We build assembly equipment for lighting and electronics makers, each machine to order for one customer. Hand-driving rows of screws into flat panels is now their slowest step, so we need a desktop multi-spindle screwdriving robot.

1. Drive four screws at once in a straight row. The equal pitch must be resettable between 80 and 90 mm.
2. The work is a panel of 311 x 301 mm, weighing up to 8 kg. Some parts are up to 60 mm high. Every point of the panel must be reachable, and the operator must load one panel while another is being screwed.
3. Screws are ISO 7045 M4 x 10 to 16 with PH2 recess. Our feeders blow them singly through hoses of 9 mm bore and 12 mm outside diameter. The feeders' signal plug is a 9-pole GX16.
4. Each screw seats independently, pressed with at least 20 N. Torque is settable from 0.2 to 1.0 N m, run-in speed is at least 900 rpm, and "torque reached" is reported for each screw.
5. Moves in the plane of the panel, from screw to screw, reach 500 mm/s and repeat within 0.2 mm.
6. The bench space is 1,250 mm wide and 1,000 mm deep, with 1,150 mm of headroom. Mass is at most 125 kg.
7. Supply is single-phase 220 V, 700 W, and dry air at 0.4 to 0.6 MPa.
8. An emergency stop brakes all motion and parts the motors from their power within 0.2 s. Nothing may sink afterwards. The customer's cell provides the guarding.
9. It works indoors in two shifts. Dropped screws must not get into the drives or electrics.
10. Work holders change with each customer and must go back on without re-teaching.
11. We expect 60 machines a year, sold in the middle of the market. Choice of processes and suppliers is open.

The designer's answer:

**What the brief sets**

1. Four bits at 80 mm pitch span 240 mm. Two 311 mm panels side by side, 410 mm apart between centres, need bits from -361 to +361 mm. With the outer bits 120 mm off centre, 500 mm of X travel covers ±370 mm.
2. The heaviest moves are about 22 kg across (Z unit and head) and about 15 kg front to back (8 kg of work plus table and fixture). Both masses are estimates.

**Moving the panels, not the bridge**

3. A fixed bridge carries X and Z, and each panel has its own Y table. The alternative is fixed panels under a travelling bridge. That bridge would weigh about 46 kg, so a 150 N drive would give it 3.3 m/s², against 10 m/s² for a 15 kg table.
4. Each table travels 400 mm. The bits then cover 169 mm on one side of its centre and 231 mm on the other, and the panel needs 151 mm. At the front stop the fixture ends 4 mm ahead of the bit line, and can be loaded while the head is over the other table.
5. Two 18 mm aluminium columns are bolted to the ends of a main bearer, with gussets inside the base. The beam is an extrusion, 155 mm high and 84 mm deep behind the X rails on its front. I estimate a sway stiffness of 3,700 N/mm, so the 240 N peak drive force moves the beam 0.065 mm. This is to be tested.

**Belts across, a screw for height**

6. At 500 mm/s a screw of 10 mm lead turns at 3,000 rpm, where a stepper has little torque left. A belt on a 20-tooth, 5 mm pitch pulley moves 100 mm a turn. Driven directly, a 2 N m motor gives only 2/0.0159 = 126 N. A 2:1 reduction halves the travel to 50 mm a motor turn and doubles the force.
7. Z must hold a head of about 11 kg, so it has a 16 mm ball screw of 10 mm lead and a spring-applied brake.

| Axis | Needs | Has |
|---|---|---|
| X | 22 kg x 5 m/s² = 110 N | 2π x 1.2/0.05 = 150 N at 600 mm/s |
| Y1, Y2 | 15 kg x 5 m/s² = 75 N | 150 N at 600 mm/s |
| Z | 11 kg x (9.8 + 5) m/s² = 163 N | about 450 N at 200 mm/s |
| Feed | 38 N of spring | 201 mm² x 0.4 MPa = 80 N |

8. All three belt axes use the same type of motor, shaft, bearing housing and idler. Each drive shaft runs in two 6001 bearings.
9. Size 15 guides carry X, Y and Z. If all 22 kg hung at the bits, 257 mm ahead of the X blocks, the moment would be 55 N m. Over the 76 mm rail spacing that is 365 N a block, small against this size's dynamic rating of about 4.6 kN.

**Four screws that finish at different moments**

10. One Z axis pressing four rigid drivers would follow only one screw. So each driver rides on its own size 12 rail, pushed by a 16 x 60 mm cylinder through a spring. The cylinder always runs its full stroke, and the spring gives up to 23 mm of float.
11. The spring's rate is 0.95 N/mm and its free length 62 mm. It presses 24 x 0.95 = 23 N on a seated screw and 38 N at most.
12. Drivers are bought electric units whose supplies report "torque reached". Air drivers would need a separate torque signal.
13. Slots and nut strips let the drivers and jaws slide sideways. Inner spindles move 10 mm either way, outer ones 10 mm in and 38 mm out, so equal pitches from 74 to 100 mm are possible. Tongues keep clamps and jaw brackets upright.

**Getting a blown screw under the bit**

14. An M4 head is 8 mm across. The way widens from an 8.5 mm tube to an 8.6 mm inlet at 35 degrees, an 8.8 mm passage and a 10.6 mm funnel, so the screw meets no forward edge.
15. Two sprung jaws hold the screw until its head pushes them open. Jaws and body are hardened O1 tool steel, because every screw rubs them.

**Keeping screws out of the base**

16. The deck's edges stand up 15 mm beside each table slot. The Y cover's lips hang 2.5 mm below their tops, and the saddle wraps round both.

**Power, stop and leads**

17. A 48 V supply feeds the four axis drives, and a 24 V supply feeds logic, valves and brake. The stop button acts on a two-channel relay. The axes brake first, then after 0.1 s two contactors in series part the power and the Z brake closes.
18. The drag chain has eight lanes: four driver leads, two Z motor leads, one air line and one 18-core cable. A board in the hood fans that cable out to switches, sensors, valves and brake.

**Making 60 a year**

- Plates, saddles, clamps and housings: milled 6061, mostly anodised. No moulds or castings to pay back.
- Beam, its ribbed cover, Y beds, Z body and support strips: sawn 6063 extrusions. Rail seats are milled in one set-up, so the rails lie parallel. The five sections need their own dies, still to be costed.
- Covers and shell: 1.5 mm DC01 sheet, laser-cut, bent and painted. Edges are broken where hands reach.
- Bearers and sleepers: sawn flat bar, drilled in jigs.
- Shafts, push rods and spigots: turned.
- Bought: guides, ball screw, belts, motors, drivers, cylinders, drag chain, electrics.

**Assembly and service**

1. Fit bearers and electrics to the floor, bolt on both finished Y units, and lower the welded shell over them.
2. Erect left column, beam and right column; fit the X drive and saddle.
3. Wire the base and slide in the decks; fit saddles, covers, tables and fixtures.
4. Add the Z unit, then the head, aligning each jaw on its bit.
5. Lay the chain and its leads, test earth and stop circuit, then teach the points.

The X belt is tensioned through a key hole in the left column's cover. A fixture comes off by four M5 screws once its two outer support strips are lifted, and two dowels bring it back to place.

**Check against the brief**

1. Four screws, 80 to 90 mm pitch: met, 74 to 100 mm.
2. Panel reach: met by the travels, with 9 mm to spare across and 18 mm front to back. The locating blocks stand 9 mm above the support strips, because at 15 mm the open jaws would touch them on work under about 13 mm thick. Right beside them, reach is still missed for work under about 7 mm thick, and under about 3 mm the work sensor, 104 mm behind the bits, would touch them in some places too. Such work needs blocks and pads no higher than it is thick, and a pad flatter than the M6 plungers of point 5 has still to be worked out. Height of 60 mm: met for work with a level top, as the fixed Z foot stands 93 mm above the support strips. Missed for screws set low beside tall parts: while screwing, the work sensor hangs only 6 mm and the lower bar 37 mm above the screwed face. The buyer must say where such parts stand; they need longer jaws and bits, and a higher sensor. Load of 8 kg: met by the drive force. Loading during work: met.
3. Screws, hose and plug: fitted for; feeding is to be tested.
4. Pressing force: met, 23 N. Reporting: met. Torque: met, the clutch sets 0.1 to 1.2 N m. Run-in speed: met in free threads. The drivers idle at 1,000 rpm, and an M4 screw pressed with 38 N takes only about 38 N x 0.2 friction x 2 mm = 15 N mm, or 0.015 N m, to run in. The 48 W motor gives at most 48/94 = 0.51 N m at 900 rpm, and 1.0 N m only below about 460 rpm, so tight threads and the last turn go slower. In tight threads that stays a miss: 1.0 N m at 900 rpm takes 94 W, so stronger drivers and supplies are needed unless the buyer, not asked yet, agrees to less speed.
5. Speed: met, 600 mm/s on X and both Y axes. Repeatability: to be tested. The panel also has 0.5 mm of play on each side in its locators, more than the axes should add. So the operator pushes it against the left and rear blocks as he lays it in, and ball plungers in the blocks opposite keep it there. The three at the front give 3 x 15 = 45 N, more than the 8 x 5 = 40 N that the table's acceleration asks for. The two at the right give 30 N. That can't push the panel home without the operator, against friction of about 8 x 9.8 x 0.3 = 24 N on the strips and 2 x 45 x 0.3 = 27 N at the front plungers and rear blocks. It only has to hold the panel there, as the table never moves sideways.
6. Size: met, 1,114 x 903 mm without plugs, and about 1,020 mm high with the head raised. Mass: nominally 100 kg, though my sum of the pieces is nearer 111 kg; to be weighed.
7. Air: met. Power: to be tested, since the supplies' ratings add up to 990 W. The controller locks the drivers out while the axes move: the axes give at most 3 x 150 x 0.6 + 450 x 0.2 = 360 W, and 700 - 150 = 550 W is then left for them and their losses.
8. Stop: delay set to 0.1 s; total time and brake hold are to be tested. The Z brake loses its current only as the contactors open, so the head can sink while it closes: the controller must cut that current earlier, once Z stands still. The driver supplies are parted only from the mains, and their stored energy can still reach the drivers: each 30 V lead needs a contact opened by the safety relay. Braking all motion is missed for the four feeds: their valves drop out and the cylinders draw the drivers up, where only air pressure holds them. Each cylinder needs a spring-applied rod lock that closes at the stop and holds without air. It must also withstand the returning air and the feed spring, (201 - 28 for the rod) x 0.6 + 38 = 142 N, and it makes the head heavier. Its room at the cylinder shelf, a longer piston rod, and its valve and air line have still to be worked out.
9. Dropped screws: 2.5 mm overlap, to be tested. Wear in two shifts: to be tested.
10. Fixture return: dowelled, to be tested.
11. Price: not costed.

The rod locks, the contacts in the 30 V leads, the lower blocks and pads for thin work, the longer jaws and bits and higher sensor for low screws beside tall parts, and the stronger drivers and supplies for tight threads, aren't in the model that follows yet. I won't release it without the rod locks, those contacts and the earlier brake, nor for work under 7 mm thick without those blocks and pads, nor for low screws beside tall parts without those jaws, bits and sensor, nor for tight threads without those drivers and supplies, unless the buyer agrees to less speed there.

design.py (build123d, millimetres) builds the pieces and their assembly, and ends with product, the parts list, where each made piece names the folder of its shop programs. Its other words: bodies: what moves as one, the first standing still; joins: how the copies of a body hold; joints: a tree, each at 0 in the pose drawn; flexible: thin and springy; stops: copies that meet at the end of a range; loops: pins that close a linkage; couples: gears, screws, belts and cables; springs: their two ends; cables: drawn only; order: each copy with the way it comes from, and how far; show: about six seconds of the product at work; prop: only held or worked on; carries: the load of its use; yearly: how many are made in a year; spec: the ratings, loads, sizes and flows of such a product; drives: what moves each axis; tools: tool points with their payload. Part 1 of 5:

FILE: design.py
"""Desktop screwdriving robot: a bridge with an X-Z carriage and four electric drivers over two Y tables."""

import math
from collections import defaultdict
from contextlib import contextmanager

from build123d import *


# ---------------------------------------------------------------- sizes
SHEET, BEND_R, SEAM = 1.5, 1.5, 0.5
EDGE_BREAK = 0.3  # ground on the open edges of the sheets that are too large to tumble

# Base
BASE_W, BASE_D, BASE_TOP, CORNER_R = 930, 895, 110, 55
NOSE_TOP, SLOPE_RUN = 66, 147
SLOPE = math.degrees(math.atan2(BASE_TOP - NOSE_TOP, SLOPE_RUN))
WELD_GAP = 0.3
FOOT_H, FOOT_X, FLOOR_T = 14, 400, 3
FLOOR_TOP = FOOT_H + FLOOR_T
BEARER_H, FRONT_BEARER_Y, MAIN_BEARER_Y = 20, 185, 716
FLOOR_SCREWS_X = (-300, -100, 100, 300)
LUG_W, LUG_L, LUG_T, LUG_HOLE = 30, 24, 4, 16
DECK_W, DECK_Y, DECK_SLOT, UPSTAND_H = 800, (150, 878), 76, 15
DECK_MIDDLE, DECK_SCREWS_Y = sum(DECK_Y) / 2, (DECK_Y[0] + 11, DECK_Y[1] - 11)
BUTTON_PLATE, BUTTON_PLATE_AT, BUTTON_ROW = (246, 98, 2), (-303, 74), 10
RED_LAMP_X, GREEN_LAMP_X, BUTTONS_X, STOP_X = -101, -67, (-33, 1, 35, 69), 104
SCREEN, SCREEN_CUTOUT, SCREEN_AT = (200, 146, 5), (192, 138), (278, 77)
ROCKER_CUTOUT, ROCKER_AT = (22, 28), (419, 84)
INLET_CUTOUT, INLET_AT, FAN_AT, FAN_HOLES, SOCKET_AT = (28, 32), (380, 62), (0, 62), 50, (-340, 62)

# Bridge
COLUMN_W, COLUMN_Y, COLUMN_D, COLUMN_TOP = 40, 662, 116, 448
SPAN, COLUMN_T, CAP_D, CAP_H = 850, 18, 39, 12
COLUMN_BOLTS, COLUMN_DOWELS, COVER_SCREWS_Z = (-40, -12, 12, 40), (-26, 26), (135, 275)
GUSSET, GUSSET_TOE, GUSSET_BOLTS_X, GUSSET_BOLTS_Z = (110, 20, 68), 20, (82, 100), (25, 55)
CAP_SCREW_X, CAP_SCREW_Y = (BASE_W - COLUMN_W - SPAN - COLUMN_T) / 2, 24
DUCT_LID = ((BASE_W - SPAN) / 2 - COLUMN_T - SHEET - SEAM, COLUMN_D - CAP_D - SHEET - SEAM)
BEAM_Y, BEAM_Z, BEAM_D, BEAM_BELOW, BEAM_ABOVE = 728, 375, 84, 68, 87
BEAM_BOLTS, BEAM_DOWELS = [(v, w) for v in (-59, 59) for w in (-9, -75)], [(-59, -22), (59, -62)]
FACE_Y, FACE_H, FACE_SCREW, RIB_PITCH, WIDE_RIB = 682, 128, (57, 8), 7.3, 12
FACE_GROOVES = [side * ((k + 0.5) * RIB_PITCH + (WIDE_RIB - RIB_PITCH) * (k > 2)) for side in (-1, 1) for k in range(7)]
KEY_HOLE, OIL_HOLE, OIL_HOLE_X = 7, 3.5, -310
FACE_D, GUARD_T, GUARD_H = 18.5, 3, 17.5  # ribs on cover and beam leave a slot of 10 for the saddle
FACE_END_SCREWS = [(FACE_Y + FACE_SCREW[1] - BEAM_Y, z) for z in (-FACE_SCREW[0], FACE_SCREW[0])]
HOLDER_SCREWS = [(FACE_Y - 10 - BEAM_Y, z) for z in (-40, 40)]
BOX_L, BOX_Y, BOX_D, BOX_Z, BOX_H = 175, 695, 130, 284, 152
BOX_X, BOX_TAB, BOX_TAB_Y, BOX_TAB_HOLE = BASE_W / 2 + SHEET, (20, 13), 764, 7
BOX_TAB_SCREWS = [(BOX_TAB_Y, BOX_Z - BOX_TAB_HOLE), (BOX_TAB_Y, BOX_Z + BOX_H + BOX_TAB_HOLE)]
BOX_SCREWS = [(x, z) for x in (30, 140) for z in (-25, 25)]
END_BLOCK_T, END_BLOCK_SCREWS = (BASE_W - SPAN) / 2 - COLUMN_T, [(62, 79), (62, 70), (62, -40)]
BOX_FOOT_SCREWS = [(END_BLOCK_T / 2, z) for z in (-25, 25)]

# Guides and belt drives of X, Y1 and Y2: x along the travel, y across, z up from the rail seats
RAIL_GAUGE, RAIL_PITCH, GUIDE_H, GUIDE_HOLES, GUIDE_THREAD = 76, 40, 16, (20, 25), 4  # MGN15C
RAIL_W, GUIDE_W, DATUM_H, DATUM_RIB, DATUM_LIP = 15, 32, 2, 3.5, 1.5  # each rail lies against a milled rib, each carriage against one row of blocks
X_RAIL, Y_RAIL, Z_RAIL = 660, 530, 240
X_GUIDES, Y_GUIDES, Z_GUIDES = 86, 56, 88
CARRIAGE_T, X_SADDLE_L, Y_SADDLE_L, SADDLE_GAP, CHEEK_T = 10, 130, 100, 132, 12
X_SADDLE_H, Y_SADDLE_H, Y_SADDLE_FLOOR, RISER_H, RISER_HOLES = 37, 28, 7, 34, (76, 28)
HUMP_W, HUMP_H, TUNNEL_W, TUNNEL_H = 112, 22, 86, 13
TROUGH_W, TROUGH_D, BED_W, BED_H, BED_WALL, BED_BOLTS, Y_CARRIAGE_W = 44, 22, 118, 30, 2.5, 130, 111
BED_Y, BED_END_SCREWS, BED_DOWEL_Y = (164, 756), [(-50, -7), (50, -7)], MAIN_BEARER_Y - 25
FRONT_END_T, REAR_END_T = 10, 12
BELT_W, BELT_BACK, BELT_AXIS, BELT_PITCH, CLAMP_TEETH, CLAMP_HOLES = 20, 1.65, -1, 5, 14, (44, 33)
BELT_CLAMP = (CLAMP_TEETH * BELT_PITCH + 2, 42, 8)
PULLEY_TEETH, PULLEY_D, PULLEY_W = 20, 30.7, 26  # HTD 5M
WHEEL_TEETH, WHEEL_D, PINION_TEETH, PINION_D, WHEEL_W, CENTRES = 48, 45.1, 24, 22.2, 21, 65  # HTD 3M
SHAFT_D, SHAFT_OUT, SPACER_D, SPACER_L, SLEEVE_L, MOTOR_PLATE_T = 12, 27, 16, 9, 18, 8
MOTOR_SHAFT_D, MOTOR_KEY_Z = 8, 16.5
KEYS = {SHAFT_D: (4, 16, 2.5, 5), MOTOR_SHAFT_D: (3, 12, 1.8, 4)}  # DIN 6885 A: width, length and depth in the shaft; the hub's set screws
BEARING_D, BEARING_W = 28, 8  # 6001
HOUSING_FROM = 17
HOUSING_TO = PULLEY_W / 2 + SPACER_L + 2 * BEARING_W + SLEEVE_L
SHAFT_L = PULLEY_W / 2 + HOUSING_TO + SPACER_L + WHEEL_W
SHAFT_KEYS_Z = (PULLEY_W / 2, SHAFT_L - WHEEL_W / 2)
HOUSING_BOLTS = [(y, z) for y in (-20, 20) for z in (25, 48)]
HOUSING_SCREWS = [(-21, -10), (-21, 10), (15, -11), (15, 11)]
MOTOR_W, MOTOR_L, BRAKE_L, MOTOR_HOLES, MOTOR_PILOT, MOTOR_FLANGE = 57, 96, 44, 47.14, 38.1, 5  # NEMA 23
IDLER_IN, FORK_H, FORK_SCREWS, JACK_Z = 52, 29, [(-33, -12), (-33, 12)], -8
BUFFER_D, BUFFER_L, BUFFER_STUD, BUFFER_Z = 14, 10, 10, 21
STOP_BLOCK, STOP_SCREWS = (42, 18, 28), [(23, 0), (35, 0)]
STOP_GAUGE = RAIL_GAUGE + RAIL_W - STOP_BLOCK[1]
HOME_L, HOME_GAP, LEAD_HOLE, LEAD_DEPTH = 45, 1, 12, 40  # its target passes in front of a home sensor, and can't strike it

X_TRAVEL, HEAD_X = 500, -190
Y_TRAVEL, Y_MIDDLE, TABLE_X, TABLE_Y = 400, 486, (-205, 205), (343, 296)
Z_TRAVEL, Z_RAISED = 100, 25
OVERRUN, Z_OVERRUN = 10, 4  # from each end of a travel to its buffers
FEED_STROKE, FLOAT_STROKE = 60, 23  # the cylinders run their whole stroke: the float takes 22 on a screw of 16 that just meets the work, 6 once it is seated
JAW_OPEN, JAW_LIFT = 12, 4  # a screw head of 8 passes the jaws from 10.5 degrees; they stand this far above the work

# Tables
Y_COVER_W, Y_COVER_TOP, Y_COVER_LIP, Y_COVER_SCREW, POST_T = 124, 140, 17.5, 9.5, 16
TABLE, TABLE_SCREWS, FIXTURE_SCREWS = (220, 200, 8), 70, (190, 170)
FIXTURE, FRAME_W, FRAME_H, CORNER_LEGS, MIDDLE_BAR = (340, 330, 10), 14, 18, (98, 142), 46
CORNER_SCREWS, MIDDLE_SCREWS = [(7, 7), (88, 7), (7, 130)], 34
LOCATOR, LOCATOR_HOLES, LOCATOR_X, LOCATOR_Y = (26, 14, 9), 16, 113, 77  # lower than the work, so that the open jaws pass over them
STRIP, STRIP_PITCH, SLEEPER, SLEEPER_GAUGE = (74, 300, 10), 78, (310, 20, 8), 276
WORK_T, STUD_H, WORK_PLAY = 11, 4, 0.5

# Z unit: y back from the rail seats
Z_BODY, Z_BODY_Y, Z_BODY_Z, Z_GAUGE, SCREW_Y, SCREW_LEAD = (95, 74, 260), 589, 287, 60, 12, 10
Z_END_SCREWS, Z_END_DOWELS, Z_TROUGH = [(-41, 12), (41, 12), (-40, 67), (40, 67)], [(-41, 23), (41, 23)], (42, 39)
BRIDGE_T, BRIDGE_BOLTS, BRIDGE_SCREWS = 12, 112, [(x, z) for x in (-40, 40) for z in (-50, 0, 50)]
SADDLE_DOWELS, BRIDGE_DOWELS = [(side * 30, side * (SADDLE_GAP + CHEEK_T) / 2) for side in (-1, 1)], [(-40, 25), (40, -25)]
Z_FOOT_H, Z_TOP_H, MOUNT_H, Z_BUFFER_X = 16, 22, 55, 39
PAIR_PROUD, MOUNT_GAP, BEARING_FLOAT, FLANGE_D, FLANGE_T = 3, 0.3, 1, 48, 10
Z_SLIDE_L, Z_ARM_H, Z_ARM_X = 132, 58, 43.5
Z_ARM_SCREWS, Z_ARM_DOWELS = [[(x, z) for x in (-Z_ARM_X, Z_ARM_X) for z in heights] for heights in ((-22, 0, 22), (-11,))]
NUT_HOUSING_Z, NUT_HOUSING_SCREWS, NUT_PCD = (-22, 8), [(x, z) for x in (-6, 6) for z in (-15, 1)], 38
Z_COVER_W, Z_COVER_Y, Z_COVER_SCREWS = 76, -31, 50
HOOD_D, HOOD_Z, HOOD_H, HOOD_CAP_T, HOOD_SCREWS_Y = 142, 552, 244, 8, (-9, 101)
CABLE_HOLE, TUBE_HOLE, SENSOR_HOLE, MANIFOLD_Y, MANIFOLD_SCREWS = (-6, 78), (14, 92), (-6, 61), 76, [(-38, 7), (38, 7)]
VALVE_PORTS = [(15 * k - 22.5, y) for k in range(4) for y in (4, 15)]
Z_TOP = Z_BODY_Z + Z_BODY[2]
Z_SLIDE_Z = Z_BODY_Z + BUFFER_L + Z_OVERRUN + Z_RAISED + Z_SLIDE_L / 2
FACE_PLATE, FACE_PLATE_Z = (126, 12, 144), 372

# Head: heights from the head plate's lower edge
HEAD_Y, HEAD_Z, HEAD_T = 533, 236, 10
HEAD_W, HEAD_SHOULDER, HEAD_NECK_W, HEAD_H = 380, 171, 300, 310
LOW_WINDOWS, LOW_WINDOW_Z = ((133, 76), (39.5, 59)), (45, 87)
HIGH_WINDOW_W, HIGH_WINDOW_Z = 44, (208, 297)
HEAD_SCREWS = [(x, z) for x in (-27, 27) for z in (-39, 0, 39)]
SPARE_HOLES = [(x, z) for x in (-145, -80, 80, 145) for z in (111, 131, 151)]
SHELF_D, SHELF_T, SHELF_SCREWS_X = 56, 10, (-140, -112, -40, 40, 112, 140)
BAR_T, LOW_BAR_H, LOW_BAR_SCREWS_X, LOW_BAR_ROWS = 10, 32, (-174, -80, 0, 80, 174), 18
SENSOR_AT, SENSOR_SCREWS = (-78, 29), 22

# One spindle: y back from the bit, z up from the middle of the clamp
SPINDLE_PITCH, BIT_Y, CLAMP_Z = 80, 455, 434
SPINDLES_X = [(k - 1.5) * SPINDLE_PITCH for k in range(4)]
FEED_RAIL, FEED_RAIL_Z, FEED_RAIL_PITCH, FEED_GUIDE_H, FEED_GUIDE_HOLES = 175, 186, 25, 13, 20  # MGN12H
FEED_RAIL_W, FEED_GUIDE_THREAD, FEED_SCREW_SUNK, FEED_RAIL_PINS = 12, 3.5, 5, 125
BAR_Y = HEAD_Y - BIT_Y - FEED_GUIDE_H - BAR_T
SLIDE_BAR_H, OUTER_BAR_MORE, T_NUT, T_NUT_HOLES = 42, 31, (54, 7.6, 4), 43
BAR_GROOVES, BAR_GROOVE_W, TONGUE_H, TONGUE_PLAY = 24, 5, 1.5, 0.05
CLAMP_W, CLAMP_H, CAP_Y, CLAMP_GAP, DRIVER_D = 52, 32, -23, 0.8, 35
CAP_SCREWS, LOCK_WASHER_T = (T_NUT_HOLES, 22), 0.5
ROD_Y, SPRING_BLOCK_H, SPRING_BLOCK_SCREWS, SPRING_BLOCK_WINDOW = 46, 28, 34, (26, 19)
SPRING_D, SPRING_WIRE, SPRING_COILS, SPRING_L, SPRING_FREE = 18, 1.4, 9, 44, 62  # 17 N at rest, 23 N on a seated screw, 38 N at most
PUSH_D, PUSH_GUIDE_D, PUSH_COLLAR, PUSH_FLATS, PUSH_THREADS, BUSH_D, BUSH_L = 8, 14, 3, 17, (9, 14), 10, 6
REST_H, REST_SCREWS = 40, [(-8, 25), (8, 25)]
CYLINDER_PORTS, REED_SWITCHES = (12, 137), (46, 46 + FEED_STROKE)
LEAD_FLAGS = [(-37, 460, 714), (-16, 472, 725), (2, 478, 662), (82, 478, 672)]
NOSE_L, ROD_OUT, ROD_THREAD = 16, 38, 16  # ISO 6432, bore 16
BIT_D, BIT_TIP, CHUCK_Z = 4, -180, -95

# Jaws: z up from the bracket's underside
JAW_Z, JAW_ARM_H, JAW_SHANK, JAW_CORE, JAW_BODY_H, JAW_GAP, JAW_TIP = 248, 14, 10, 6.5, 30, 0.7, 45
JAW_PIVOT, JAW_T, JAW_SPRING_Z, JAW_SPRING_X = (10.2, -24.5), 7, -16.5, (5.3, 12.8)
JAW_SPRING_D, JAW_SPRING_WIRE, JAW_SPRING_COILS, JAW_SPRING_FREE = 4, 0.5, 7, 10
INLET_D, PASSAGE_D, PASSAGE_H, FUNNEL_D, BIT_GUIDE_D = 8.6, 8.8, 11, 10.6, 5  # for pan head screws ISO 7045 M4 x 10 to 16
THROAT_D, THROAT_MOUTH, THROAT_Z = 4.3, 8, -40.5
INLET_ANGLE, INLET_Z, INLET_FACE = 35, -22, 22
INLET_TUBE_D, INLET_BORE, INLET_TUBE_L, INLET_SEAT, BARB_D, INLET_MOUTH = 10.2, 8.5, 24, 6, 11, 9.4  # for a hose 9 x 12 and its clip
JAW_ARM_W, JAW_ARM_END, SHANK_FLAT, SHANK_PLAY, JAW_FACE = 26, -8, 0.5, 0.02, 0.05

# Drag chain
CHAIN_PITCH, CHAIN_H, CHAIN_W, CHAIN_INSIDE, CHAIN_PIN = 50, 44, 54, 40, 15
CHAIN_X, CHAIN_Y, CHAIN_LYING, CHAIN_BEND = -416, 753, 12, 45
CHAIN_LOOP = (43, 66, 104, 133, 153, 168, 176, 178, 180, 180, 180)  # heading of each raised link
CHAIN_HEADINGS = (0,) * CHAIN_LYING + CHAIN_LOOP
CHAIN_PIVOTS = [(CHAIN_X + sum(CHAIN_PITCH * math.cos(math.radians(h)) for h in CHAIN_HEADINGS[:k]), CHAIN_Y,
                 BEAM_Z + BEAM_ABOVE + CHAIN_H / 2 + sum(CHAIN_PITCH * math.sin(math.radians(h)) for h in CHAIN_HEADINGS[:k]))
                for k in range(len(CHAIN_HEADINGS) + 1)]
CHAIN_FOOT, CHAIN_FOOT_X, CHAIN_SCREWS, BRACKET_T = 30, 36, 22, 4
LANES_Y, DUCT_ROWS, COMB_T, MULTICORE_D = [CHAIN_Y + 9 * (k - 1.5) for k in range(4)], ((-449, 6), (-458, 7)), 8, 8.5
BRACKET_TOP = CHAIN_PIVOTS[-1][2] - CHAIN_FOOT
HOOD_ENTRY, HOOD_ENTRY_AT, HOOD_ENTRY_R = (56, 30), (-6, CHAIN_PIVOTS[-1][2] - HOOD_Z), 8
BRACKET_SCREWS = [(x, z) for x in (-32, 32) for z in (-22, -46)]

# Electrics on the floor: size, and the place and turn of each copy
CASES = {
    "Controller": ((160, 90, 34), [(44, 290, 0)]),
    "Stepper drive": ((118, 68, 34), [(x, y, math.copysign(90, x)) for y in (572, 435) for x in (-90, 90)]),
    "Driver supply": ((48, 110, 38), [(-345, y, 90) for y in (405, 471, 537, 603)]),
}
EAR, TERMINALS, SUPPLY_THREAD = 8, 8, 7
# Supplies, screwed from below: size, place, thread and pattern of holes
SUPPLIES = {
    "Motor supply": ((124, 225, 41), Pos(375, 520, FLOOR_TOP), 4, (50, 150)),
    "Logic supply": ((97, 159, 30), Pos(55, 824, FLOOR_TOP) * Rot(0, 0, 90), 3, (0, 78)),
}
# Two top-hat rails EN 60715 TH35-7.5, and what stands on each from left to right
DIN_RAIL, DIN_CROWN, DIN_T, DIN_SCREWS, DIN_X, DIN_Y = (190, 35, 7.5), 27, 1, 166, 360, 290
MODULES = {"End clamp": (8, 44, 34), "Terminal block": (6, 64, 36), "Earth terminal": (6, 64, 36), "Contactor": (45, 58, 57), "Safety relay": (36, 90, 65)}
DIN_ROWS = {-DIN_X: ["End clamp", *4 * ["Terminal block"], *2 * ["Earth terminal"], "Safety relay", "End clamp"],
            DIN_X: ["End clamp", *4 * ["Terminal block"], *2 * ["Contactor"], *2 * ["Terminal block"], "Earth terminal", "End clamp"]}
BOARD, BOARD_AT, BOARD_HOLES, STANDOFF_H = (100, 70, 1.6), Pos(-92, 290) * Rot(0, 0, 90), (90, 60), 10
BOARD_PLUGS = {"supply": (42, 12), "controller": (-20, 27), "stop": (24, 27), "head": (20, -27), "lamps": (-24, -27)}
HEAD_BOARD, HEAD_BOARD_HOLES, HEAD_BOARD_Z, PLUG_H, CARRIER_SCREWS = (70, 60, 1.6), (62, 52), 675, 7, [(-14, 604), (14, 604)]
HEAD_PLUGS = {"multicore": (0, 17), "valves": (-22, -16), "home": (-4, -16), "brake": (9, -16), "work": (22, -16),
              **{f"reed {2 * k + j + 1}": (x, y) for k, x in enumerate((26, 14, -14, -26)) for j, y in enumerate((-5, 6))}}
CARRIER_STAY = (58, 690)  # its screw stands on the hood's right side
FLOOR_EARTH, RAIL_EARTH, SHELL_EARTH = (330, 840), (385, 222), (320, 62)
REGULATOR_X, REGULATOR_SCREWS, AIR_HOLE, AIR_HOLE_AT = -370, 54, 12, (-451, 377)

# ISO metric threads: pitch, clearance hole, socket head and counterbore.
# Set screws, buffers and all screws on moving pieces go in with medium threadlocker, but for those that set the spindles' pitch.
PITCH = {3: 0.5, 4: 0.7, 5: 0.8, 6: 1, 8: 1.25}
CLEARANCE = {3: 3.4, 4: 4.5, 5: 5.5, 6: 6.6, 8: 9}
HEAD_D = {3: 5.5, 4: 7, 5: 8.5, 6: 10, 8: 13}
COUNTERBORE = {3: 6.2, 4: 7.8, 5: 9.5, 6: 11, 8: 14}
CLINCH = {3: (4.2, 6.3, 1.5), 4: (5.4, 7.9, 2)}  # hole, body and height of a self-clinching nut
DOWEL_TIGHT, DOWEL_PLAY = 0.02, 0.02  # reamed under size: 0.012 to 0.035 tight on an m6 pin; reamed over size where it slips in
DOWEL, COLUMN_DOWEL, HEAD_DOWEL, RAIL_PIN = (5, 12, 7), (6, 20, 11), (4, 30, 10), (3, 8, 5.5)  # ISO 2338: diameter, length, and depth pressed in
HEAD_SUNK, LEAD_IN, DRILL_POINT = 0.4, 0.5, 0.3

UP, DOWN = (Align.CENTER, Align.CENTER, Align.MIN), (Align.CENTER, Align.CENTER, Align.MAX)
CUT = Mode.SUBTRACT
WAYS = {"+X": (1, 0, 0), "-X": (-1, 0, 0), "+Y": (0, 1, 0), "-Y": (0, -1, 0), "+Z": (0, 0, 1), "-Z": (0, 0, -1)}
CONSOLE = Pos(0, 0, NOSE_TOP) * Rot(SLOPE, 0, 0)
INNER_X = BASE_W / 2 - SHEET
LUGS = [Pos(x, y, FLOOR_TOP) * Rot(0, 0, turn) for x, y, turn in (
    (-250, SHEET, 0), (250, SHEET, 0), (-INNER_X, FRONT_BEARER_Y, -90), (INNER_X, FRONT_BEARER_Y, 90), (-INNER_X, 630, -90), (INNER_X, 630, 90),
    (-425, BASE_D - SHEET, 180), (425, BASE_D - SHEET, 180))]
DECK_SCREWS = {"side": [(x, y) for x in (285, 392) for y in DECK_SCREWS_Y] + [(392, DECK_MIDDLE)],
               "middle": [(x, y) for x in (-125, 125) for y in DECK_SCREWS_Y]}
DIN_HOLES = [(x + side * DIN_SCREWS / 2, DIN_Y) for x in DIN_ROWS for side in (-1, 1)]
BED_DOWELS = [(x + side * BED_BOLTS / 2, BED_DOWEL_Y - MAIN_BEARER_Y) for x in TABLE_X for side in (-1, 1)]


# ---------------------------------------------------------------- features
def corners(a, b, at=(0, 0)):
    """The corners of an a x b pattern; two points if a or b is 0."""
    return sorted({(at[0] + i * a / 2, at[1] + j * b / 2) for i in (-1, 1) for j in (-1, 1)})


def both(size):
    return -size / 2, size / 2


def spots(way, level, points=((0, 0),)):
    """Places on the face that looks along way, at that level; points are the other two coordinates, in x, y, z order."""
    k = "XYZ".index(way[1])
    return [Plane(origin=(*p[:k], level, *p[k:]), z_dir=WAYS[way]).location for p in points]


def sunk(places, depth):
    return [at * Pos(0, 0, -depth) for at in places]


def block(x, y, z, mode=Mode.ADD):
    with Locations((sum(x) / 2, sum(y) / 2, sum(z) / 2)):
        Box(abs(x[1] - x[0]), abs(y[1] - y[0]), abs(z[1] - z[0]), mode=mode)


def boss(places, d, height):
    with Locations(*places):
        Cylinder(d / 2, height, align=UP)


def bore(places, d, depth):
    with Locations(*places):
        Cylinder(d / 2, depth, align=DOWN, mode=CUT)


def drill(places, d, depth):
    """A blind hole that ends in the drill's point."""
    bore(places, d, depth)
    with Locations(*sunk(places, depth)):
        Cone(0, d / 2, DRILL_POINT * d, align=DOWN, mode=CUT)


def tap(places, m, depth):
    """A blind tapped hole, drilled four pitches deeper than its thread."""
    drill(places, m - PITCH[m], depth + 4 * PITCH[m])
    bore(places, m, depth)


def counterbore(places, m, through, depth=None):
    bore(places, CLEARANCE[m], through)
    bore(places, COUNTERBORE[m], depth or m + HEAD_SUNK)


def countersink(places, d, mouth, angle=90):
    with Locations(*places):
        Cone(d / 2, mouth / 2, (mouth - d) / 2 / math.tan(math.radians(angle / 2)), align=DOWN, mode=CUT)


def seat(places, d, depth):
    """An H7 seat with its lead-in."""
    bore(places, d, depth)
    countersink(places, d, d + 2 * LEAD_IN)


def dowel_seat(places, dowel=DOWEL):
    """A blind reamed hole that a dowel is pressed into."""
    d, _, depth = dowel
    drill(places, d - 0.2, depth + 1)
    bore(places, d - DOWEL_TIGHT, depth + 0.5)


def dowel_hole(places, through, dowel=DOWEL):
    """A reamed hole that slips over a dowel."""
    bore(places, dowel[0] + DOWEL_PLAY, through)


def side_plane(axis, level):
    """The sketch plane across an axis, with the other two coordinates in x, y, z order."""
    return {"X": Plane.YZ.offset(level), "Y": Plane.XZ.offset(-level), "Z": Plane.XY.offset(level)}[axis]


def prism(axis, span, points, radius=0, mode=Mode.ADD):
    """A polygon, its corners rounded, extruded along an axis."""
    with BuildSketch(side_plane(axis, span[0])) as outline:
        with BuildLine():
            Polyline(*points, close=True)
        make_face()
        if radius:
            fillet(outline.vertices(), radius)
    extrude(outline.sketch, span[1] - span[0], dir=WAYS["+" + axis], mode=mode)


def windows(axis, span, centres, size, radius, mode=CUT):
    """Rounded rectangles along an axis; slots if the radius is half their width."""
    with BuildSketch(side_plane(axis, span[0])) as outline:
        with Locations(*centres):
            if 2 * radius >= min(size):
                SlotOverall(max(size), min(size), rotation=90 * (size[1] > size[0]))
            else:
                RectangleRounded(*size, radius)
    extrude(outline.sketch, span[1] - span[0], dir=WAYS["+" + axis], mode=mode)


def turned(profile, mode=Mode.ADD):
    """A profile of (radius, z) revolved about z."""
    with BuildSketch(Plane.XZ) as half:
        with BuildLine():
            Polyline(*profile, close=True)
        make_face()
    revolve(half.sketch, Axis.Z, mode=mode)


def ring(inner, outer, z, mode=Mode.ADD):
    turned([(inner / 2, z[0]), (outer / 2, z[0]), (outer / 2, z[1]), (inner / 2, z[1])], mode)


def hexagon(across_flats, z, mode=Mode.ADD):
    with BuildSketch(Plane.XY.offset(z[0])) as outline:
        RegularPolygon(across_flats / 2, 6, major_radius=False)
    extrude(outline.sketch, z[1] - z[0], mode=mode)


def folded(axis, span, line, t=SHEET, r=BEND_R):
    """Bent sheet along an axis: one face follows the line, the thickness lies to its left."""
    line = [Vector(*p) for p in line]
    ways = [(b - a).normalized() for a, b in zip(line, line[1:])]
    lefts = [Vector(-w.Y, w.X) for w in (ways[0], *ways, ways[-1])]
    other = [p + (a + b) * (t / (1 + a.dot(b))) for p, a, b in zip(line, lefts, lefts[1:])]
    with BuildSketch(side_plane(axis, span[0])) as section:
        with BuildLine():
            Polyline(*line, *other[::-1], close=True)
        make_face()
        for k in range(1, len(line) - 1):
            outside, inside = (line[k], other[k]) if ways[k - 1].cross(ways[k]).Z > 0 else (other[k], line[k])
            fillet(section.vertices().sort_by_distance(inside)[0], r)
            fillet(section.vertices().sort_by_distance(outside)[0], r + t)
    extrude(section.sketch, span[1] - span[0], dir=WAYS["+" + axis])


def rim(sheet, near):
    """The cut edges round one side of a bent sheet: the side nearest that point."""
    faces = sheet.faces()
    side = [faces.sort_by_distance(near)[0]]
    for face in side:
        side += [f for e in face.outer_wire().edges() for f in faces
                 if f not in side and e in f.edges() and f.normal_at(e @ 0.5).dot(face.normal_at(e @ 0.5)) > 0.99]
    edges = [e for face in side for e in face.outer_wire().edges()]
    return ShapeList(e for e in edges if edges.count(e) == 1)


def break_edges(edges, size):
    if size:
        chamfer(edges, size)


def mirrored(half):
    """A symmetric outline from its right half."""
    return [*half, *[(-a, b) for a, b in reversed(half)]]


def rail_holes(length, pitch=RAIL_PITCH):
    count = round(length / pitch)
    return [(k - (count - 1) / 2) * pitch for k in range(count)]


def rail_screws(length, pitch=RAIL_PITCH):
    """Every second hole of a rail, counted from both ends."""
    return sorted({side * x for x in rail_holes(length, pitch)[::2] if x <= 0 for side in (-1, 1)})


def guide_screws(spacing, gauge=RAIL_GAUGE):
    return [p for at in corners(spacing, gauge) for p in corners(*GUIDE_HOLES, at)]


def datum_ribs(gauge):
    """From and to, across the travel, of the two ribs that the rails are pushed against."""
    flank = (gauge + RAIL_W) / 2
    return [(side * flank, side * (flank + DATUM_RIB)) for side in (-1, 1)]


def datum_lip(gauge):
    """From and to, across the travel, of the lip that squares a carriage on its guide blocks."""
    flank = (gauge + GUIDE_W) / 2
    return flank, flank + DATUM_LIP


def keyway(shaft, z):
    width, length, depth, _ = KEYS[shaft]
    windows("Y", (shaft / 2 - depth, shaft / 2), [(0, z)], (width, length), width / 2)


def ear_holes(size):
    return corners(size[0] + EAR, 0)


# ---------------------------------------------------------------- base
def skirt_height(y):
    """Height of the skirt's upper edge under the sloping console."""
    return NOSE_TOP - FOOT_H + y * math.tan(math.radians(SLOPE)) - SHEET / math.cos(math.radians(SLOPE)) - WELD_GAP


SKIRT_H = BASE_TOP - FOOT_H - SHEET
SKIRT_KNEE = (SKIRT_H - skirt_height(0)) / math.tan(math.radians(SLOPE))


def skirt_edges(skirt):
    """The lower edge and both ends; the upper edge is welded to the top all along, and ground flush."""
    outside = rim(skirt, (0, 0, SHEET))
    return outside.group_by(Axis.Z)[0] + outside.filter_by(Axis.Z)


def make_front_skirt(edge_break=EDGE_BREAK):
    x, y = BASE_W / 2, COLUMN_Y - SEAM
    with BuildPart() as skirt:
        folded("Z", (0, SKIRT_H), [(-x, y), (-x, 0), (x, 0), (x, y)], r=CORNER_R - SHEET)
        prism("X", both(BASE_W + 2), [(-1, skirt_height(-1)), (SKIRT_KNEE + 10, skirt_height(SKIRT_KNEE + 10)), (-1, SKIRT_H + 10)], mode=CUT)
        break_edges(skirt_edges(skirt), edge_break)
    return skirt.part


def make_rear_skirt(edge_break=EDGE_BREAK):
    """Rear wall with mains inlet, fan grille, feeder socket and outlet vents"""
    x, y, wall = BASE_W / 2, COLUMN_Y + COLUMN_D + SEAM - BASE_D, (-SHEET, 0)
    inlet, fan, socket, earth = [(a, z - FOOT_H) for a, z in (INLET_AT, FAN_AT, SOCKET_AT, SHELL_EARTH)]
    with BuildPart() as skirt:
        folded("Z", (0, SKIRT_H), [(x, y), (x, 0), (-x, 0), (-x, y)])
        windows("Y", wall, [(fan[0] + 7 * k - 17.5, fan[1]) for k in range(6)], (4, 50), 2)
        windows("Y", wall, [(side * (130 + 12 * k), fan[1]) for side in (-1, 1) for k in range(10)], (4, 50), 2)
        break_edges([e for vent in skirt.faces().sort_by(Axis.Y)[-1].inner_wires() for e in vent.edges()], edge_break)
        break_edges(skirt_edges(skirt), edge_break)
        windows("Y", wall, [inlet], INLET_CUTOUT, 1)
        bore(spots("+Y", 0, corners(FAN_HOLES, FAN_HOLES, fan)), CLEARANCE[4], SHEET)
        bore(spots("+Y", 0, [socket]), 16.3, SHEET)
        bore(spots("+Y", 0, [earth]), 4, SHEET)
    return skirt.part


def plate_screws():
    return corners(BUTTON_PLATE[0] - 10, BUTTON_PLATE[1] - 10)


def make_base_top(edge_break=EDGE_BREAK):
    """Sloping console and the frame that the deck sheets lie on."""
    console = Pos(0, 0, -BASE_TOP) * CONSOLE
    notch = Y_COVER_W / 2 + 1
    with BuildPart() as top:
        folded("X", both(BASE_W), [(BASE_D, 0), (SLOPE_RUN, 0), (0, NOSE_TOP - BASE_TOP)])
        fillet([e for e in top.edges() if e.center().Y < 1 and e.length < 2 * SHEET], CORNER_R + 1)
        prism("Z", (-SHEET, 0), mirrored([(TABLE_X[1] - notch, 174), (TABLE_X[1] - notch, 153.5), (TABLE_X[1] + notch, 153.5),
                                          (TABLE_X[1] + notch, 174), (382, 174), (382, 858)]), 2, CUT)
        for side in (-1, 1):
            block((side * (BASE_W / 2 - COLUMN_W - SEAM), side * BASE_W), (COLUMN_Y - SEAM, COLUMN_Y + COLUMN_D + SEAM), (-SHEET, 0), CUT)
        break_edges(rim(top, (0, BASE_D - SHEET, 0)), edge_break)
        with BuildSketch(Plane(console)):
            with Locations(SCREEN_AT):
                RectangleRounded(*SCREEN_CUTOUT, 1)
            with Locations(ROCKER_AT):
                RectangleRounded(*ROCKER_CUTOUT, 1)
            with Locations((BUTTON_PLATE_AT[0] + 4, BUTTON_PLATE_AT[1] + BUTTON_ROW)):
                RectangleRounded(232, 36, 5)
        extrude(amount=-SHEET, mode=CUT)
        bore([console * Pos(*BUTTON_PLATE_AT) * at for at in spots("+Z", 0, plate_screws())], CLINCH[3][0], SHEET)
        bore(spots("+Z", 0, DECK_SCREWS["middle"] + mirrored(DECK_SCREWS["side"])), CLINCH[3][0], SHEET)
        bore(spots("+Z", 0, [p for x in TABLE_X for p in corners(50, 0, (x, BASE_D - 10))]), CLEARANCE[4], SHEET)
    return top.part


def make_lug():
    with BuildPart() as lug:
        block(both(LUG_W), (0, LUG_L), (0, LUG_T))
        fillet(lug.edges().filter_by(Axis.Z).group_by(Axis.Y)[-1], 5)
        bore(spots("+Z", LUG_T, [(0, LUG_HOLE)]), 4, LUG_T)
    return lug.part


def make_floor():
    """Bare aluminium floor, tapped for the electrics, whose heat it spreads"""
    inset = SHEET + SEAM
    bearers = (FRONT_BEARER_Y, MAIN_BEARER_Y)
    with BuildPart() as floor:
        block(both(BASE_W - 2 * inset), (inset, BASE_D - inset), (-FLOOR_T, 0))
        fillet(floor.edges().filter_by(Axis.Z).group_by(Axis.Y)[0], CORNER_R - inset)
        fillet(floor.edges().filter_by(Axis.Z).group_by(Axis.Y)[-1], 3)
        bore(spots("+Z", 0, [(x, y) for x in (-FOOT_X, FOOT_X) for y in bearers]), CLEARANCE[8], FLOOR_T)
        bore(spots("+Z", 0, [(x, y) for x in FLOOR_SCREWS_X for y in bearers]), CLEARANCE[4], FLOOR_T)
        bore([at * Pos(0, LUG_HOLE, -FLOOR_TOP) for at in LUGS], CLEARANCE[4], FLOOR_T)
        bore([Pos(x, y) * Rot(0, 0, turn) * at for size, places in CASES.values() for x, y, turn in places
              for at in spots("+Z", 0, ear_holes(size))], 3, FLOOR_T)
        bore([BOARD_AT * Pos(*p) for p in corners(*BOARD_HOLES)], CLINCH[3][0], FLOOR_T)
        for _, at, m, holes in SUPPLIES.values():
            bore([at * Pos(*p, -FLOOR_TOP) for p in corners(*holes)], CLEARANCE[m], FLOOR_T)
        bore(spots("+Z", 0, DIN_HOLES), CLINCH[4][0], FLOOR_T)
        bore(spots("+Z", 0, [FLOOR_EARTH, RAIL_EARTH]), 4, FLOOR_T)
    return floor.part


def bearer(width):
    """A flat bar across the base that carries both Y beds and stands on two feet"""
    block(both(SPAN), both(width), (0, BEARER_H))
    tap(spots("+Z", BEARER_H, [p for x in TABLE_X for p in corners(BED_BOLTS, 0, (x, 0))]), 5, 12)
    tap(spots("-Z", 0, [(x, 0) for x in FLOOR_SCREWS_X]), 4, 10)


def make_front_bearer():
    with BuildPart() as bar:
        bearer(40)
        bore(spots("-Z", 0, corners(2 * FOOT_X, 0)), 8, BEARER_H)
    return bar.part


def make_main_bearer():
    with BuildPart() as bar:
        bearer(100)
        bore(spots("-Z", 0, corners(2 * FOOT_X, 0) + [p for x in GUSSET_BOLTS_X for p in corners(SPAN - 2 * x, 0)]), 8, BEARER_H)
        for way, x in zip(("-X", "+X"), both(SPAN)):
            tap(spots(way, x, [(y, BEARER_H / 2) for y in COLUMN_BOLTS]), 8, 18)
            dowel_seat(spots(way, x, [(y, BEARER_H / 2) for y in COLUMN_DOWELS]), COLUMN_DOWEL)
        dowel_seat(spots("+Z", BEARER_H, BED_DOWELS))
    return bar.part


def deck_sheet(line, screws):
    """Lies on the frame and on the walls of the Y beds, and slides out to the rear under the tables.

    Its edge at a slot stands up higher than the Y cover's lip hangs down, so that no dropped screw gets into the base."""
    folded("Y", DECK_Y, line)
    bore(spots("+Z", SHEET, screws), CLEARANCE[3], SHEET)


def make_middle_deck(edge_break=EDGE_BREAK):
    x = TABLE_X[1] - DECK_SLOT / 2
    with BuildPart() as deck:
        deck_sheet(mirrored([(-x, UPSTAND_H), (-x, 0)]), DECK_SCREWS["middle"])
        break_edges(rim(deck, (0, DECK_MIDDLE, SHEET)).filter_by_position(Axis.Z, 0, UPSTAND_H - SHEET), edge_break)
    return deck.part


def make_side_deck(edge_break=EDGE_BREAK):
    x = TABLE_X[1] + DECK_SLOT / 2
    with BuildPart() as deck:
        deck_sheet([(x, UPSTAND_H), (x, 0), (DECK_W / 2, 0)], DECK_SCREWS["side"])
        break_edges(rim(deck, (DECK_W / 2 - SHEET, DECK_MIDDLE, SHEET)).filter_by_position(Axis.Z, 0, UPSTAND_H - SHEET), edge_break)
    return deck.part


def make_button_plate():
    w, h, t = BUTTON_PLATE
    with BuildPart() as plate:
        windows("Z", (0, t), [(0, 0)], (w, h), 2, Mode.ADD)
        bore(spots("+Z", t, plate_screws()), CLEARANCE[3], t)
        for xs, d in (([RED_LAMP_X], 10.3), ([GREEN_LAMP_X], 16.3), (BUTTONS_X, 19.3), ([STOP_X], 22.3)):
            bore(spots("+Z", t, [(x, BUTTON_ROW) for x in xs]), d, t)
    return plate.part


# ---------------------------------------------------------------- bridge
def column_plate(column, side):
    """A column, origin on the beam's rail seats at its inner face; its head closes the beam's end."""
    front, back = COLUMN_Y + SHEET + SEAM - BEAM_Y, COLUMN_Y + COLUMN_D - SHEET - BEAM_Y
    foot, ledge, step = FLOOR_TOP - BEAM_Z, COLUMN_TOP - BEAM_Z, COLUMN_Y + CAP_D + SEAM - BEAM_Y
    outside = ("+X" if side > 0 else "-X", side * COLUMN_T)
    prism("X", sorted((0, side * COLUMN_T)), [(front, foot), (back, foot), (back, -BEAM_BELOW - 10), (back + 10, -BEAM_BELOW - 2), (BEAM_D, -BEAM_BELOW - 2),
                                               (BEAM_D, BEAM_ABOVE), (step, BEAM_ABOVE), (step, ledge), (front, ledge)])
    fillet(column.edges().filter_by(Axis.X).sort_by_distance((0, back, -BEAM_BELOW - 10))[0], 4)
    bore(spots(*outside, [(step - 2, ledge + 2)]), 7, COLUMN_T)  # corner relief under the cap
    counterbore(spots(*outside, [(MAIN_BEARER_Y + y - BEAM_Y, foot + BEARER_H / 2) for y in COLUMN_BOLTS]), 8, COLUMN_T)
    counterbore(spots(*outside, [(-w, v) for v, w in BEAM_BOLTS]), 8, COLUMN_T)
    counterbore(spots(*outside, [(MAIN_BEARER_Y - BEAM_Y, foot + BEARER_H + z) for z in GUSSET_BOLTS_Z]), 8, COLUMN_T)
    dowel_hole(spots(*outside, [(MAIN_BEARER_Y + y - BEAM_Y, foot + BEARER_H / 2) for y in COLUMN_DOWELS] + [(-w, v) for v, w in BEAM_DOWELS]), COLUMN_T, COLUMN_DOWEL)
    tap(spots("+Y", back, [(side * COLUMN_T / 2, z - BEAM_Z) for z in COVER_SCREWS_Z]), 4, 10)
    tap(spots("+Z", ledge, [(side * COLUMN_T / 2, COLUMN_Y + CAP_SCREW_Y - BEAM_Y)]), 3, 8)


def make_left_column():
    outside = ("-X", -COLUMN_T)
    with BuildPart() as column:
        column_plate(column, -1)
        bore(spots(*outside, [(-JACK_Z, 0)]), CLEARANCE[5], COLUMN_T)
        bore(spots(*outside, [(-JACK_Z, 0)]), COUNTERBORE[5], 5 + HEAD_SUNK)
        windows("X", (-COLUMN_T, 0), [(FACE_Y + FACE_D / 2 - BEAM_Y, 0)], (FACE_D + 3.5, FACE_H + 5), 3.5)  # the ribbed cover draws out here
        tap(spots(*outside, HOLDER_SCREWS), 4, 10)
        tap(spots("+Z", BEAM_ABOVE, corners(0, CHAIN_SCREWS, (-COLUMN_T / 2, CHAIN_Y - BEAM_Y))), 4, 10)
    return column.part


def make_right_column():
    with BuildPart() as column:
        column_plate(column, 1)
        windows("X", (0, COLUMN_T), [(-BELT_AXIS, 0)], (42, 28), 5)
        bore(spots("+X", COLUMN_T, [(-BELT_AXIS - y, -z) for y, z in HOUSING_BOLTS]), 5, COLUMN_T)
        counterbore(spots("+X", COLUMN_T, FACE_END_SCREWS), 4, COLUMN_T)
        tap(spots("+X", COLUMN_T, END_BLOCK_SCREWS), 4, 10)
        bore(spots("+X", COLUMN_T, [(LEAD_DEPTH, X_HOME[1])]), LEAD_HOLE, COLUMN_T)  # way for the home sensor's lead
    return column.part


def make_gusset():
    """Braces a column on the main bearer, inside the base"""
    length, t, height = GUSSET
    knee = (GUSSET_BOLTS_X[0] - 12, GUSSET_TOE)
    with BuildPart() as gusset:
        prism("Y", both(t), [(0, 0), (length, 0), (length, GUSSET_TOE), knee, (28, height), (0, height)])
        fillet(gusset.edges().filter_by(Axis.Y).sort_by_distance((knee[0], 0, knee[1]))[0], 9)
        bore(spots("+Z", GUSSET_TOE, [(x, 0) for x in GUSSET_BOLTS_X]), CLEARANCE[8], GUSSET_TOE)
        tap(spots("-X", 0, [(0, z) for z in GUSSET_BOLTS_Z]), 8, 18)
    return gusset.part


def column_cover(cover, edge_break):
    """The right column's jacket, origin at its outer front corner; the room behind it is the cable duct."""
    screw_x = SPAN / 2 + COLUMN_T / 2 - BASE_W / 2
    top = COLUMN_TOP + CAP_H
    folded("Z", (FOOT_H, top), [(-COLUMN_W, 0), (0, 0), (0, COLUMN_D), (-COLUMN_W + 3, COLUMN_D)])
    block((-COLUMN_W, 0), (0, CAP_D + SEAM), (COLUMN_TOP, top), CUT)
    block((-COLUMN_W, 0), (0, 4), (FOOT_H, BASE_TOP - 40), CUT)  # the leads come in from the base
    block((-COLUMN_W, 0), (COLUMN_D - 4, COLUMN_D), (FOOT_H, FLOOR_TOP + SEAM), CUT)  # the floor shuts the duct
    block((-COLUMN_W, screw_x + COLUMN_T / 2 + SEAM), (COLUMN_D - 5, COLUMN_D), (BEAM_Z - BEAM_BELOW - 12, top), CUT)
    break_edges(rim(cover, (0, COLUMN_D / 2, BASE_TOP)), edge_break)
    bore(spots("+Y", COLUMN_D, [(screw_x, z) for z in COVER_SCREWS_Z]), CLEARANCE[4], SHEET)


def make_right_column_cover(edge_break=EDGE_BREAK):
    with BuildPart() as cover:
        column_cover(cover, edge_break)
        windows("X", (-SHEET, 0), [(BEAM_Y - BELT_AXIS - COLUMN_Y, BOX_Z + 73)], (64, 140), 3)
        bore(spots("+X", 0, [(y - COLUMN_Y, z) for y, z in BOX_TAB_SCREWS]), CLINCH[4][0], SHEET)
    return cover.part


def make_left_column_cover(edge_break=EDGE_BREAK):
    with BuildPart() as cover:
        column_cover(cover, edge_break)
        bore(spots("+Y", COLUMN_D, [(-BASE_W / 2 - AIR_HOLE_AT[0], AIR_HOLE_AT[1])]), AIR_HOLE, SHEET)  # way for the air line
        bore(spots("+X", 0, [(BEAM_Y - JACK_Z - COLUMN_Y, BEAM_Z)]), KEY_HOLE, SHEET)  # a key reaches the X belt's jack screw
        mirror(about=Plane.YZ, mode=Mode.REPLACE)
    return cover.part


def make_duct_lid():
    with BuildPart() as lid:
        windows("Z", (-SHEET, 0), [(0, 0)], DUCT_LID, 2, Mode.ADD)
    return lid.part


def make_duct_comb():
    """Shuts the left duct and grips each lead, 0.5 tight, where it enters the drag chain"""
    with BuildPart() as comb:
        block((-INNER_X, -SPAN / 2 - COLUMN_T), (COLUMN_Y + CAP_D + SEAM, COLUMN_Y + COLUMN_D - SHEET), (0, COMB_T))
        for y in LANES_Y:
            block((-INNER_X, DUCT_ROWS[0][0]), (y - 2, y + 2), (0, COMB_T), CUT)
            for x, d in DUCT_ROWS:
                bore(spots("+Z", COMB_T, [(x, y)]), d - 0.5, COMB_T)
        bore(spots("+Z", COMB_T, [(DUCT_ROWS[0][0], LANES_Y[0])]), MULTICORE_D - 0.5, COMB_T)
    return comb.part


def make_column_cap():
    """The same cap fits both columns, by one or the other of its holes."""
    with BuildPart() as cap:
        prism("X", both(COLUMN_W), [(0, 0), (CAP_D, 0), (CAP_D, CAP_H), (10, CAP_H), (0, 1.5)])
        counterbore(spots("+Z", CAP_H, corners(2 * CAP_SCREW_X, 0, (0, CAP_SCREW_Y))), 3, CAP_H)
    return cap.part


X_STOPS = [Rot(0, 0, turn) * Pos((X_TRAVEL + X_SADDLE_L) / 2 + OVERRUN + BUFFER_L, y) for turn in (180, 0) for y in both(STOP_GAUGE)]
Y_STOPS = [Rot(0, 0, 180) * Pos((Y_TRAVEL + Y_SADDLE_L) / 2 + OVERRUN + BUFFER_L, y) for y in both(STOP_GAUGE)]
# The faces of the home sensors: X sees the back of the saddle's upper cheek at the right end, Y the belt clamp's underside at the front
X_HOME = ((X_TRAVEL + X_SADDLE_L) / 2, (FACE_H / 2 + BEAM_ABOVE - 5) / 2, GUIDE_H - HOME_GAP)
Y_HOME = (-(Y_TRAVEL + BELT_CLAMP[0]) / 2, 16, GUIDE_H - BELT_CLAMP[2] - HOME_GAP)
BED_X = tuple(y - Y_MIDDLE for y in BED_Y)
BED_Z = FLOOR_TOP + BEARER_H + BED_H


def axis_holes(rail, stops, start, floor):
    """Tapped holes of a belt axis: rails, stop blocks and idler fork."""
    bore(spots("+Z", 0, [(x, y) for x in rail_screws(rail) for y in both(RAIL_GAUGE)]), 3, 6)
    bore([at * Pos(*p) for at in stops for p in STOP_SCREWS], 5, 6)
    bore(spots("+Z", -TROUGH_D, [(start + IDLER_IN + x, y) for x, y in FORK_SCREWS]), 6, floor)


def make_beam():
    """Three-chamber extrusion with a belt trough between the rail seats and a lip over the saddle."""
    t, low, high, back = TROUGH_W / 2, -BEAM_BELOW, BEAM_ABOVE, -BEAM_D
    front = mirrored([(FACE_H / 2, 0), (FACE_H / 2, GUARD_H), (FACE_H / 2 - GUARD_T, GUARD_H), (FACE_H / 2 - GUARD_T, 0), (t, 0), (t, -TROUGH_D)])
    with BuildPart() as beam:
        prism("X", both(SPAN), [(low, back), (high, back), (high, 26), (high - 5, 26), (high - 5, 0), *front, (low, 0)], 1)
        for chamber in ([(-26, -6), (-52, -6), (-52, -28), (-64, -28), (-64, -68), (-52, -68), (-52, -80), (-26, -80)],
                        [(-22, -28), (22, -28), (22, -80), (-22, -80)],
                        [(26, -6), (52, -6), (52, -16), (66, -16), (66, -4), (83, -4), (83, -80), (66, -80), (66, -56), (52, -56), (52, -80), (26, -80)]):
            prism("X", both(SPAN), chamber, 1, CUT)
        for y in datum_ribs(RAIL_GAUGE):
            block(both(SPAN), y, (0, DATUM_H))
        axis_holes(X_RAIL, X_STOPS, -SPAN / 2, 6)
        bore(spots("+Z", 0, [X_HOME[:2]]), 8, 4)  # M8 x 1
        bore(spots("-Z", back, corners(REGULATOR_SCREWS, 0, (REGULATOR_X, 38))), 4, 4)
        for way, x in zip(("-X", "+X"), both(SPAN)):
            tap(spots(way, x, BEAM_BOLTS), 8, 18)
            dowel_seat(spots(way, x, BEAM_DOWELS), COLUMN_DOWEL)
    return beam.part


def make_beam_face():
    """The ribbed cover in front of the X guides."""
    h, ends = FACE_H / 2, (-SPAN / 2 - COLUMN_T, SPAN / 2)
    with BuildPart() as face:
        prism("X", ends, mirrored([(h, 0), (h, -FACE_D), (h - GUARD_T, -FACE_D), (h - GUARD_T, -13), (h - 12, -13), (h - 12, -3.5)]), 1)
        windows("X", ends, [(y, 0) for y in FACE_GROOVES], (2, 2), 0.5)
        bore(spots("+Z", 0, [(IDLER_IN - SPAN / 2 + x, y) for x, y in FORK_SCREWS]), KEY_HOLE, FACE_D)  # a key reaches the idler's lock screws
        bore(spots("+Z", 0, corners(0, RAIL_GAUGE, (OIL_HOLE_X, 0))), OIL_HOLE, FACE_D)  # the rails are oiled through these
        for way, x in zip(("-X", "+X"), ends):
            tap(spots(way, x, corners(2 * FACE_SCREW[0], 0, (0, -FACE_SCREW[1]))), 4, 13)
    return face.part


def make_face_holder():
    """Holds the ribbed cover's left end to the column"""
    with BuildPart() as holder:
        windows("X", (-BRACKET_T, 0), [(FACE_Y + 4 - BEAM_Y, 0)], (40, FACE_H + 8), 3, Mode.ADD)
        bore(spots("+X", 0, FACE_END_SCREWS + HOLDER_SCREWS), CLEARANCE[4], BRACKET_T)
    return holder.part


def carriage_seat(length, spacing):
    block(both(length), datum_lip(RAIL_GAUGE), (-DATUM_H, 0))
    counterbore(spots("+Z", CARRIAGE_T, guide_screws(spacing)), 3, CARRIAGE_T)
    counterbore(spots("+Z", CARRIAGE_T, corners(*CLAMP_HOLES)), 4, CARRIAGE_T)


def saddle(length, height, floor):
    block(both(length), both(SADDLE_GAP + 2 * CHEEK_T), (0, height))
    block(both(length), both(SADDLE_GAP), (floor, height), CUT)

def make_x_saddle():
    with BuildPart() as piece:
        saddle(X_SADDLE_L, X_SADDLE_H, CARRIAGE_T)
        for y in both(FACE_H - GUARD_T):
            block(both(X_SADDLE_L), (y - 3.5, y + 3.5), (0, GUARD_H + 1.5 - GUIDE_H), CUT)
        carriage_seat(X_SADDLE_L, X_GUIDES)
        tap(spots("+Z", X_SADDLE_H, corners(BRIDGE_BOLTS, SADDLE_GAP + CHEEK_T)), 6, 13)
        dowel_seat(spots("+Z", X_SADDLE_H, SADDLE_DOWELS))
    return piece.part


def make_bridge_plate():
    """Joins the saddle's cheeks in front of the ribbed cover and carries the Z unit"""
    with BuildPart() as plate:
        block(both(X_SADDLE_L), (0, BRIDGE_T), both(SADDLE_GAP + 2 * CHEEK_T + 4))
        counterbore(spots("-Y", 0, corners(BRIDGE_BOLTS, SADDLE_GAP + CHEEK_T)), 6, BRIDGE_T)
        counterbore(spots("+Y", BRIDGE_T, BRIDGE_SCREWS), 5, BRIDGE_T)
        dowel_hole(spots("-Y", 0, SADDLE_DOWELS + BRIDGE_DOWELS), BRIDGE_T)
    return plate.part


def make_motor_box():
    """Top, front and bottom of the X motor's box."""
    with BuildPart() as box:
        folded("X", (0, BOX_L), [(BOX_D, BOX_H), (0, BOX_H), (0, 0), (BOX_D, 0)])
    return box.part


def make_motor_box_end():
    """Back and vented end, welded into the motor box."""
    with BuildPart() as end:
        folded("Z", (SHEET, BOX_H - SHEET), [(BOX_L, SHEET), (BOX_L, BOX_D), (0, BOX_D)])
        fillet(end.edges().filter_by(Axis.X).group_by(Axis.Y)[0], 2)
        windows("X", (BOX_L - SHEET, BOX_L), [(BOX_D / 2, BOX_H / 2 + 11 * k) for k in range(-4, 5)], (80, 4), 2)
        bore(spots("+Y", BOX_D, [(x, BEAM_Z + z - BOX_Z) for x, z in BOX_SCREWS]), CLEARANCE[4], SHEET)
    return end.part


def make_box_tab():
    """Welded to the motor box's upper and lower edge, and screwed to the column's jacket."""
    with BuildPart() as tab:
        block(both(BOX_TAB[0]), (-SHEET, BOX_TAB[1]), (0, SHEET))
        fillet(tab.edges().filter_by(Axis.Z).group_by(Axis.Y)[-1], 4)
        bore(spots("+Z", SHEET, [(0, BOX_TAB_HOLE)]), CLEARANCE[4], SHEET)
    return tab.part


BOX_BRACKET_Y = BOX_Y + BOX_D - SHEET - BRACKET_T - BEAM_Y


def make_beam_end_block():
    """Carries the beam's line on to the column's outer face, and shuts the motor box's open side."""
    with BuildPart() as end:
        block((0, END_BLOCK_T), (COLUMN_Y + COLUMN_D + SEAM - BEAM_Y, BOX_BRACKET_Y), (BOX_Z - BEAM_Z, BEAM_ABOVE))
        counterbore(spots("+X", END_BLOCK_T, END_BLOCK_SCREWS), 4, END_BLOCK_T)
        tap(spots("+Y", BOX_BRACKET_Y, BOX_FOOT_SCREWS), 5, 12)
    return end.part


def make_box_bracket():
    """Carries the motor box"""
    with BuildPart() as bracket:
        windows("Y", (0, BRACKET_T), [(BOX_L / 2, 0)], (BOX_L, 90), 3, Mode.ADD)
        bore(spots("-Y", 0, BOX_FOOT_SCREWS), CLEARANCE[5], BRACKET_T)
        bore(spots("-Y", 0, [(BOX_X + x - SPAN / 2 - COLUMN_T, z) for x, z in BOX_SCREWS]), 4, BRACKET_T)
    return bracket.part


# ---------------------------------------------------------------- pieces that X, Y1 and Y2 share
def make_bearing_housing():
    """Both bearings of the drive shaft lie in one seat; the motor plate closes it."""
    with BuildPart() as housing:
        block((-SHAFT_OUT, 20), both(52), (HOUSING_FROM, HOUSING_TO))
        bore(spots("+Z", HOUSING_TO), BEARING_D - 4, HOUSING_TO)
        seat(spots("+Z", HOUSING_TO), BEARING_D, 2 * BEARING_W + SLEEVE_L)
        counterbore(spots("+X", 20, HOUSING_BOLTS), 5, SHAFT_OUT + 20)
        tap(spots("+Z", HOUSING_TO, HOUSING_SCREWS), 4, 10)
    return housing.part


def make_motor_plate():
    """Its slots let the motor come 5 in, so that the reduction belt passes the flanges, and go 2 out to tension it."""
    z, middle, slide = (0, MOTOR_PLATE_T), (CENTRES - 1.5, 0), 7
    with BuildPart() as plate:
        prism("Z", z, [(-SHAFT_OUT + 1, -31), (CENTRES + 31, -31), (CENTRES + 31, 31), (-SHAFT_OUT + 1, 31)], 3)
        bore(spots("+Z", MOTOR_PLATE_T), BEARING_D - 4, MOTOR_PLATE_T)
        windows("Z", z, [middle], (38.5 + slide, 38.5), 19.25)
        windows("Z", z, corners(MOTOR_HOLES, MOTOR_HOLES, middle), (CLEARANCE[4] + slide, CLEARANCE[4]), CLEARANCE[4] / 2)
        counterbore(spots("+Z", MOTOR_PLATE_T, HOUSING_SCREWS), 4, MOTOR_PLATE_T)
    return plate.part


def make_drive_shaft():
    """The bearings are pressed up to one side of its collar, and the drive pulley lies against the other."""
    with BuildPart() as shaft:
        Cylinder(SHAFT_D / 2, SHAFT_L, align=UP)
        chamfer(shaft.edges().filter_by(GeomType.CIRCLE), LEAD_IN)
        boss(spots("+Z", PULLEY_W), SPACER_D, SPACER_L)
        for z in SHAFT_KEYS_Z:
            keyway(SHAFT_D, z)
    return shaft.part


def make_spacer(length=SPACER_L):
    with BuildPart() as spacer:
        ring(SHAFT_D + 0.3, SPACER_D, (0, length))
    return spacer.part


def make_bearing_sleeve():
    return make_spacer(SLEEVE_L)


def make_outer_sleeve():
    """Between the outer rings, so that the motor plate holds both."""
    with BuildPart() as sleeve:
        ring(BEARING_D - 4, BEARING_D - 0.2, (0, SLEEVE_L))
    return sleeve.part


def make_idler_fork():
    """Slides in the trough; a jack screw draws it back to tension the belt."""
    z = (-TROUGH_D, FORK_H - TROUGH_D)
    with BuildPart() as fork:
        block((-44, 10), both(40), z)
        windows("Z", z, [(0, 0)], (44, PULLEY_W + 2.2), 5.5)
        windows("Z", z, FORK_SCREWS, (13, CLEARANCE[6]), CLEARANCE[6] / 2)
        bore(spots("+Y", 20, [(0, BELT_AXIS)]), 8 - DOWEL_TIGHT, 40)
        tap(spots("-X", -44, [(0, JACK_Z)]), 5, 16)
    return fork.part
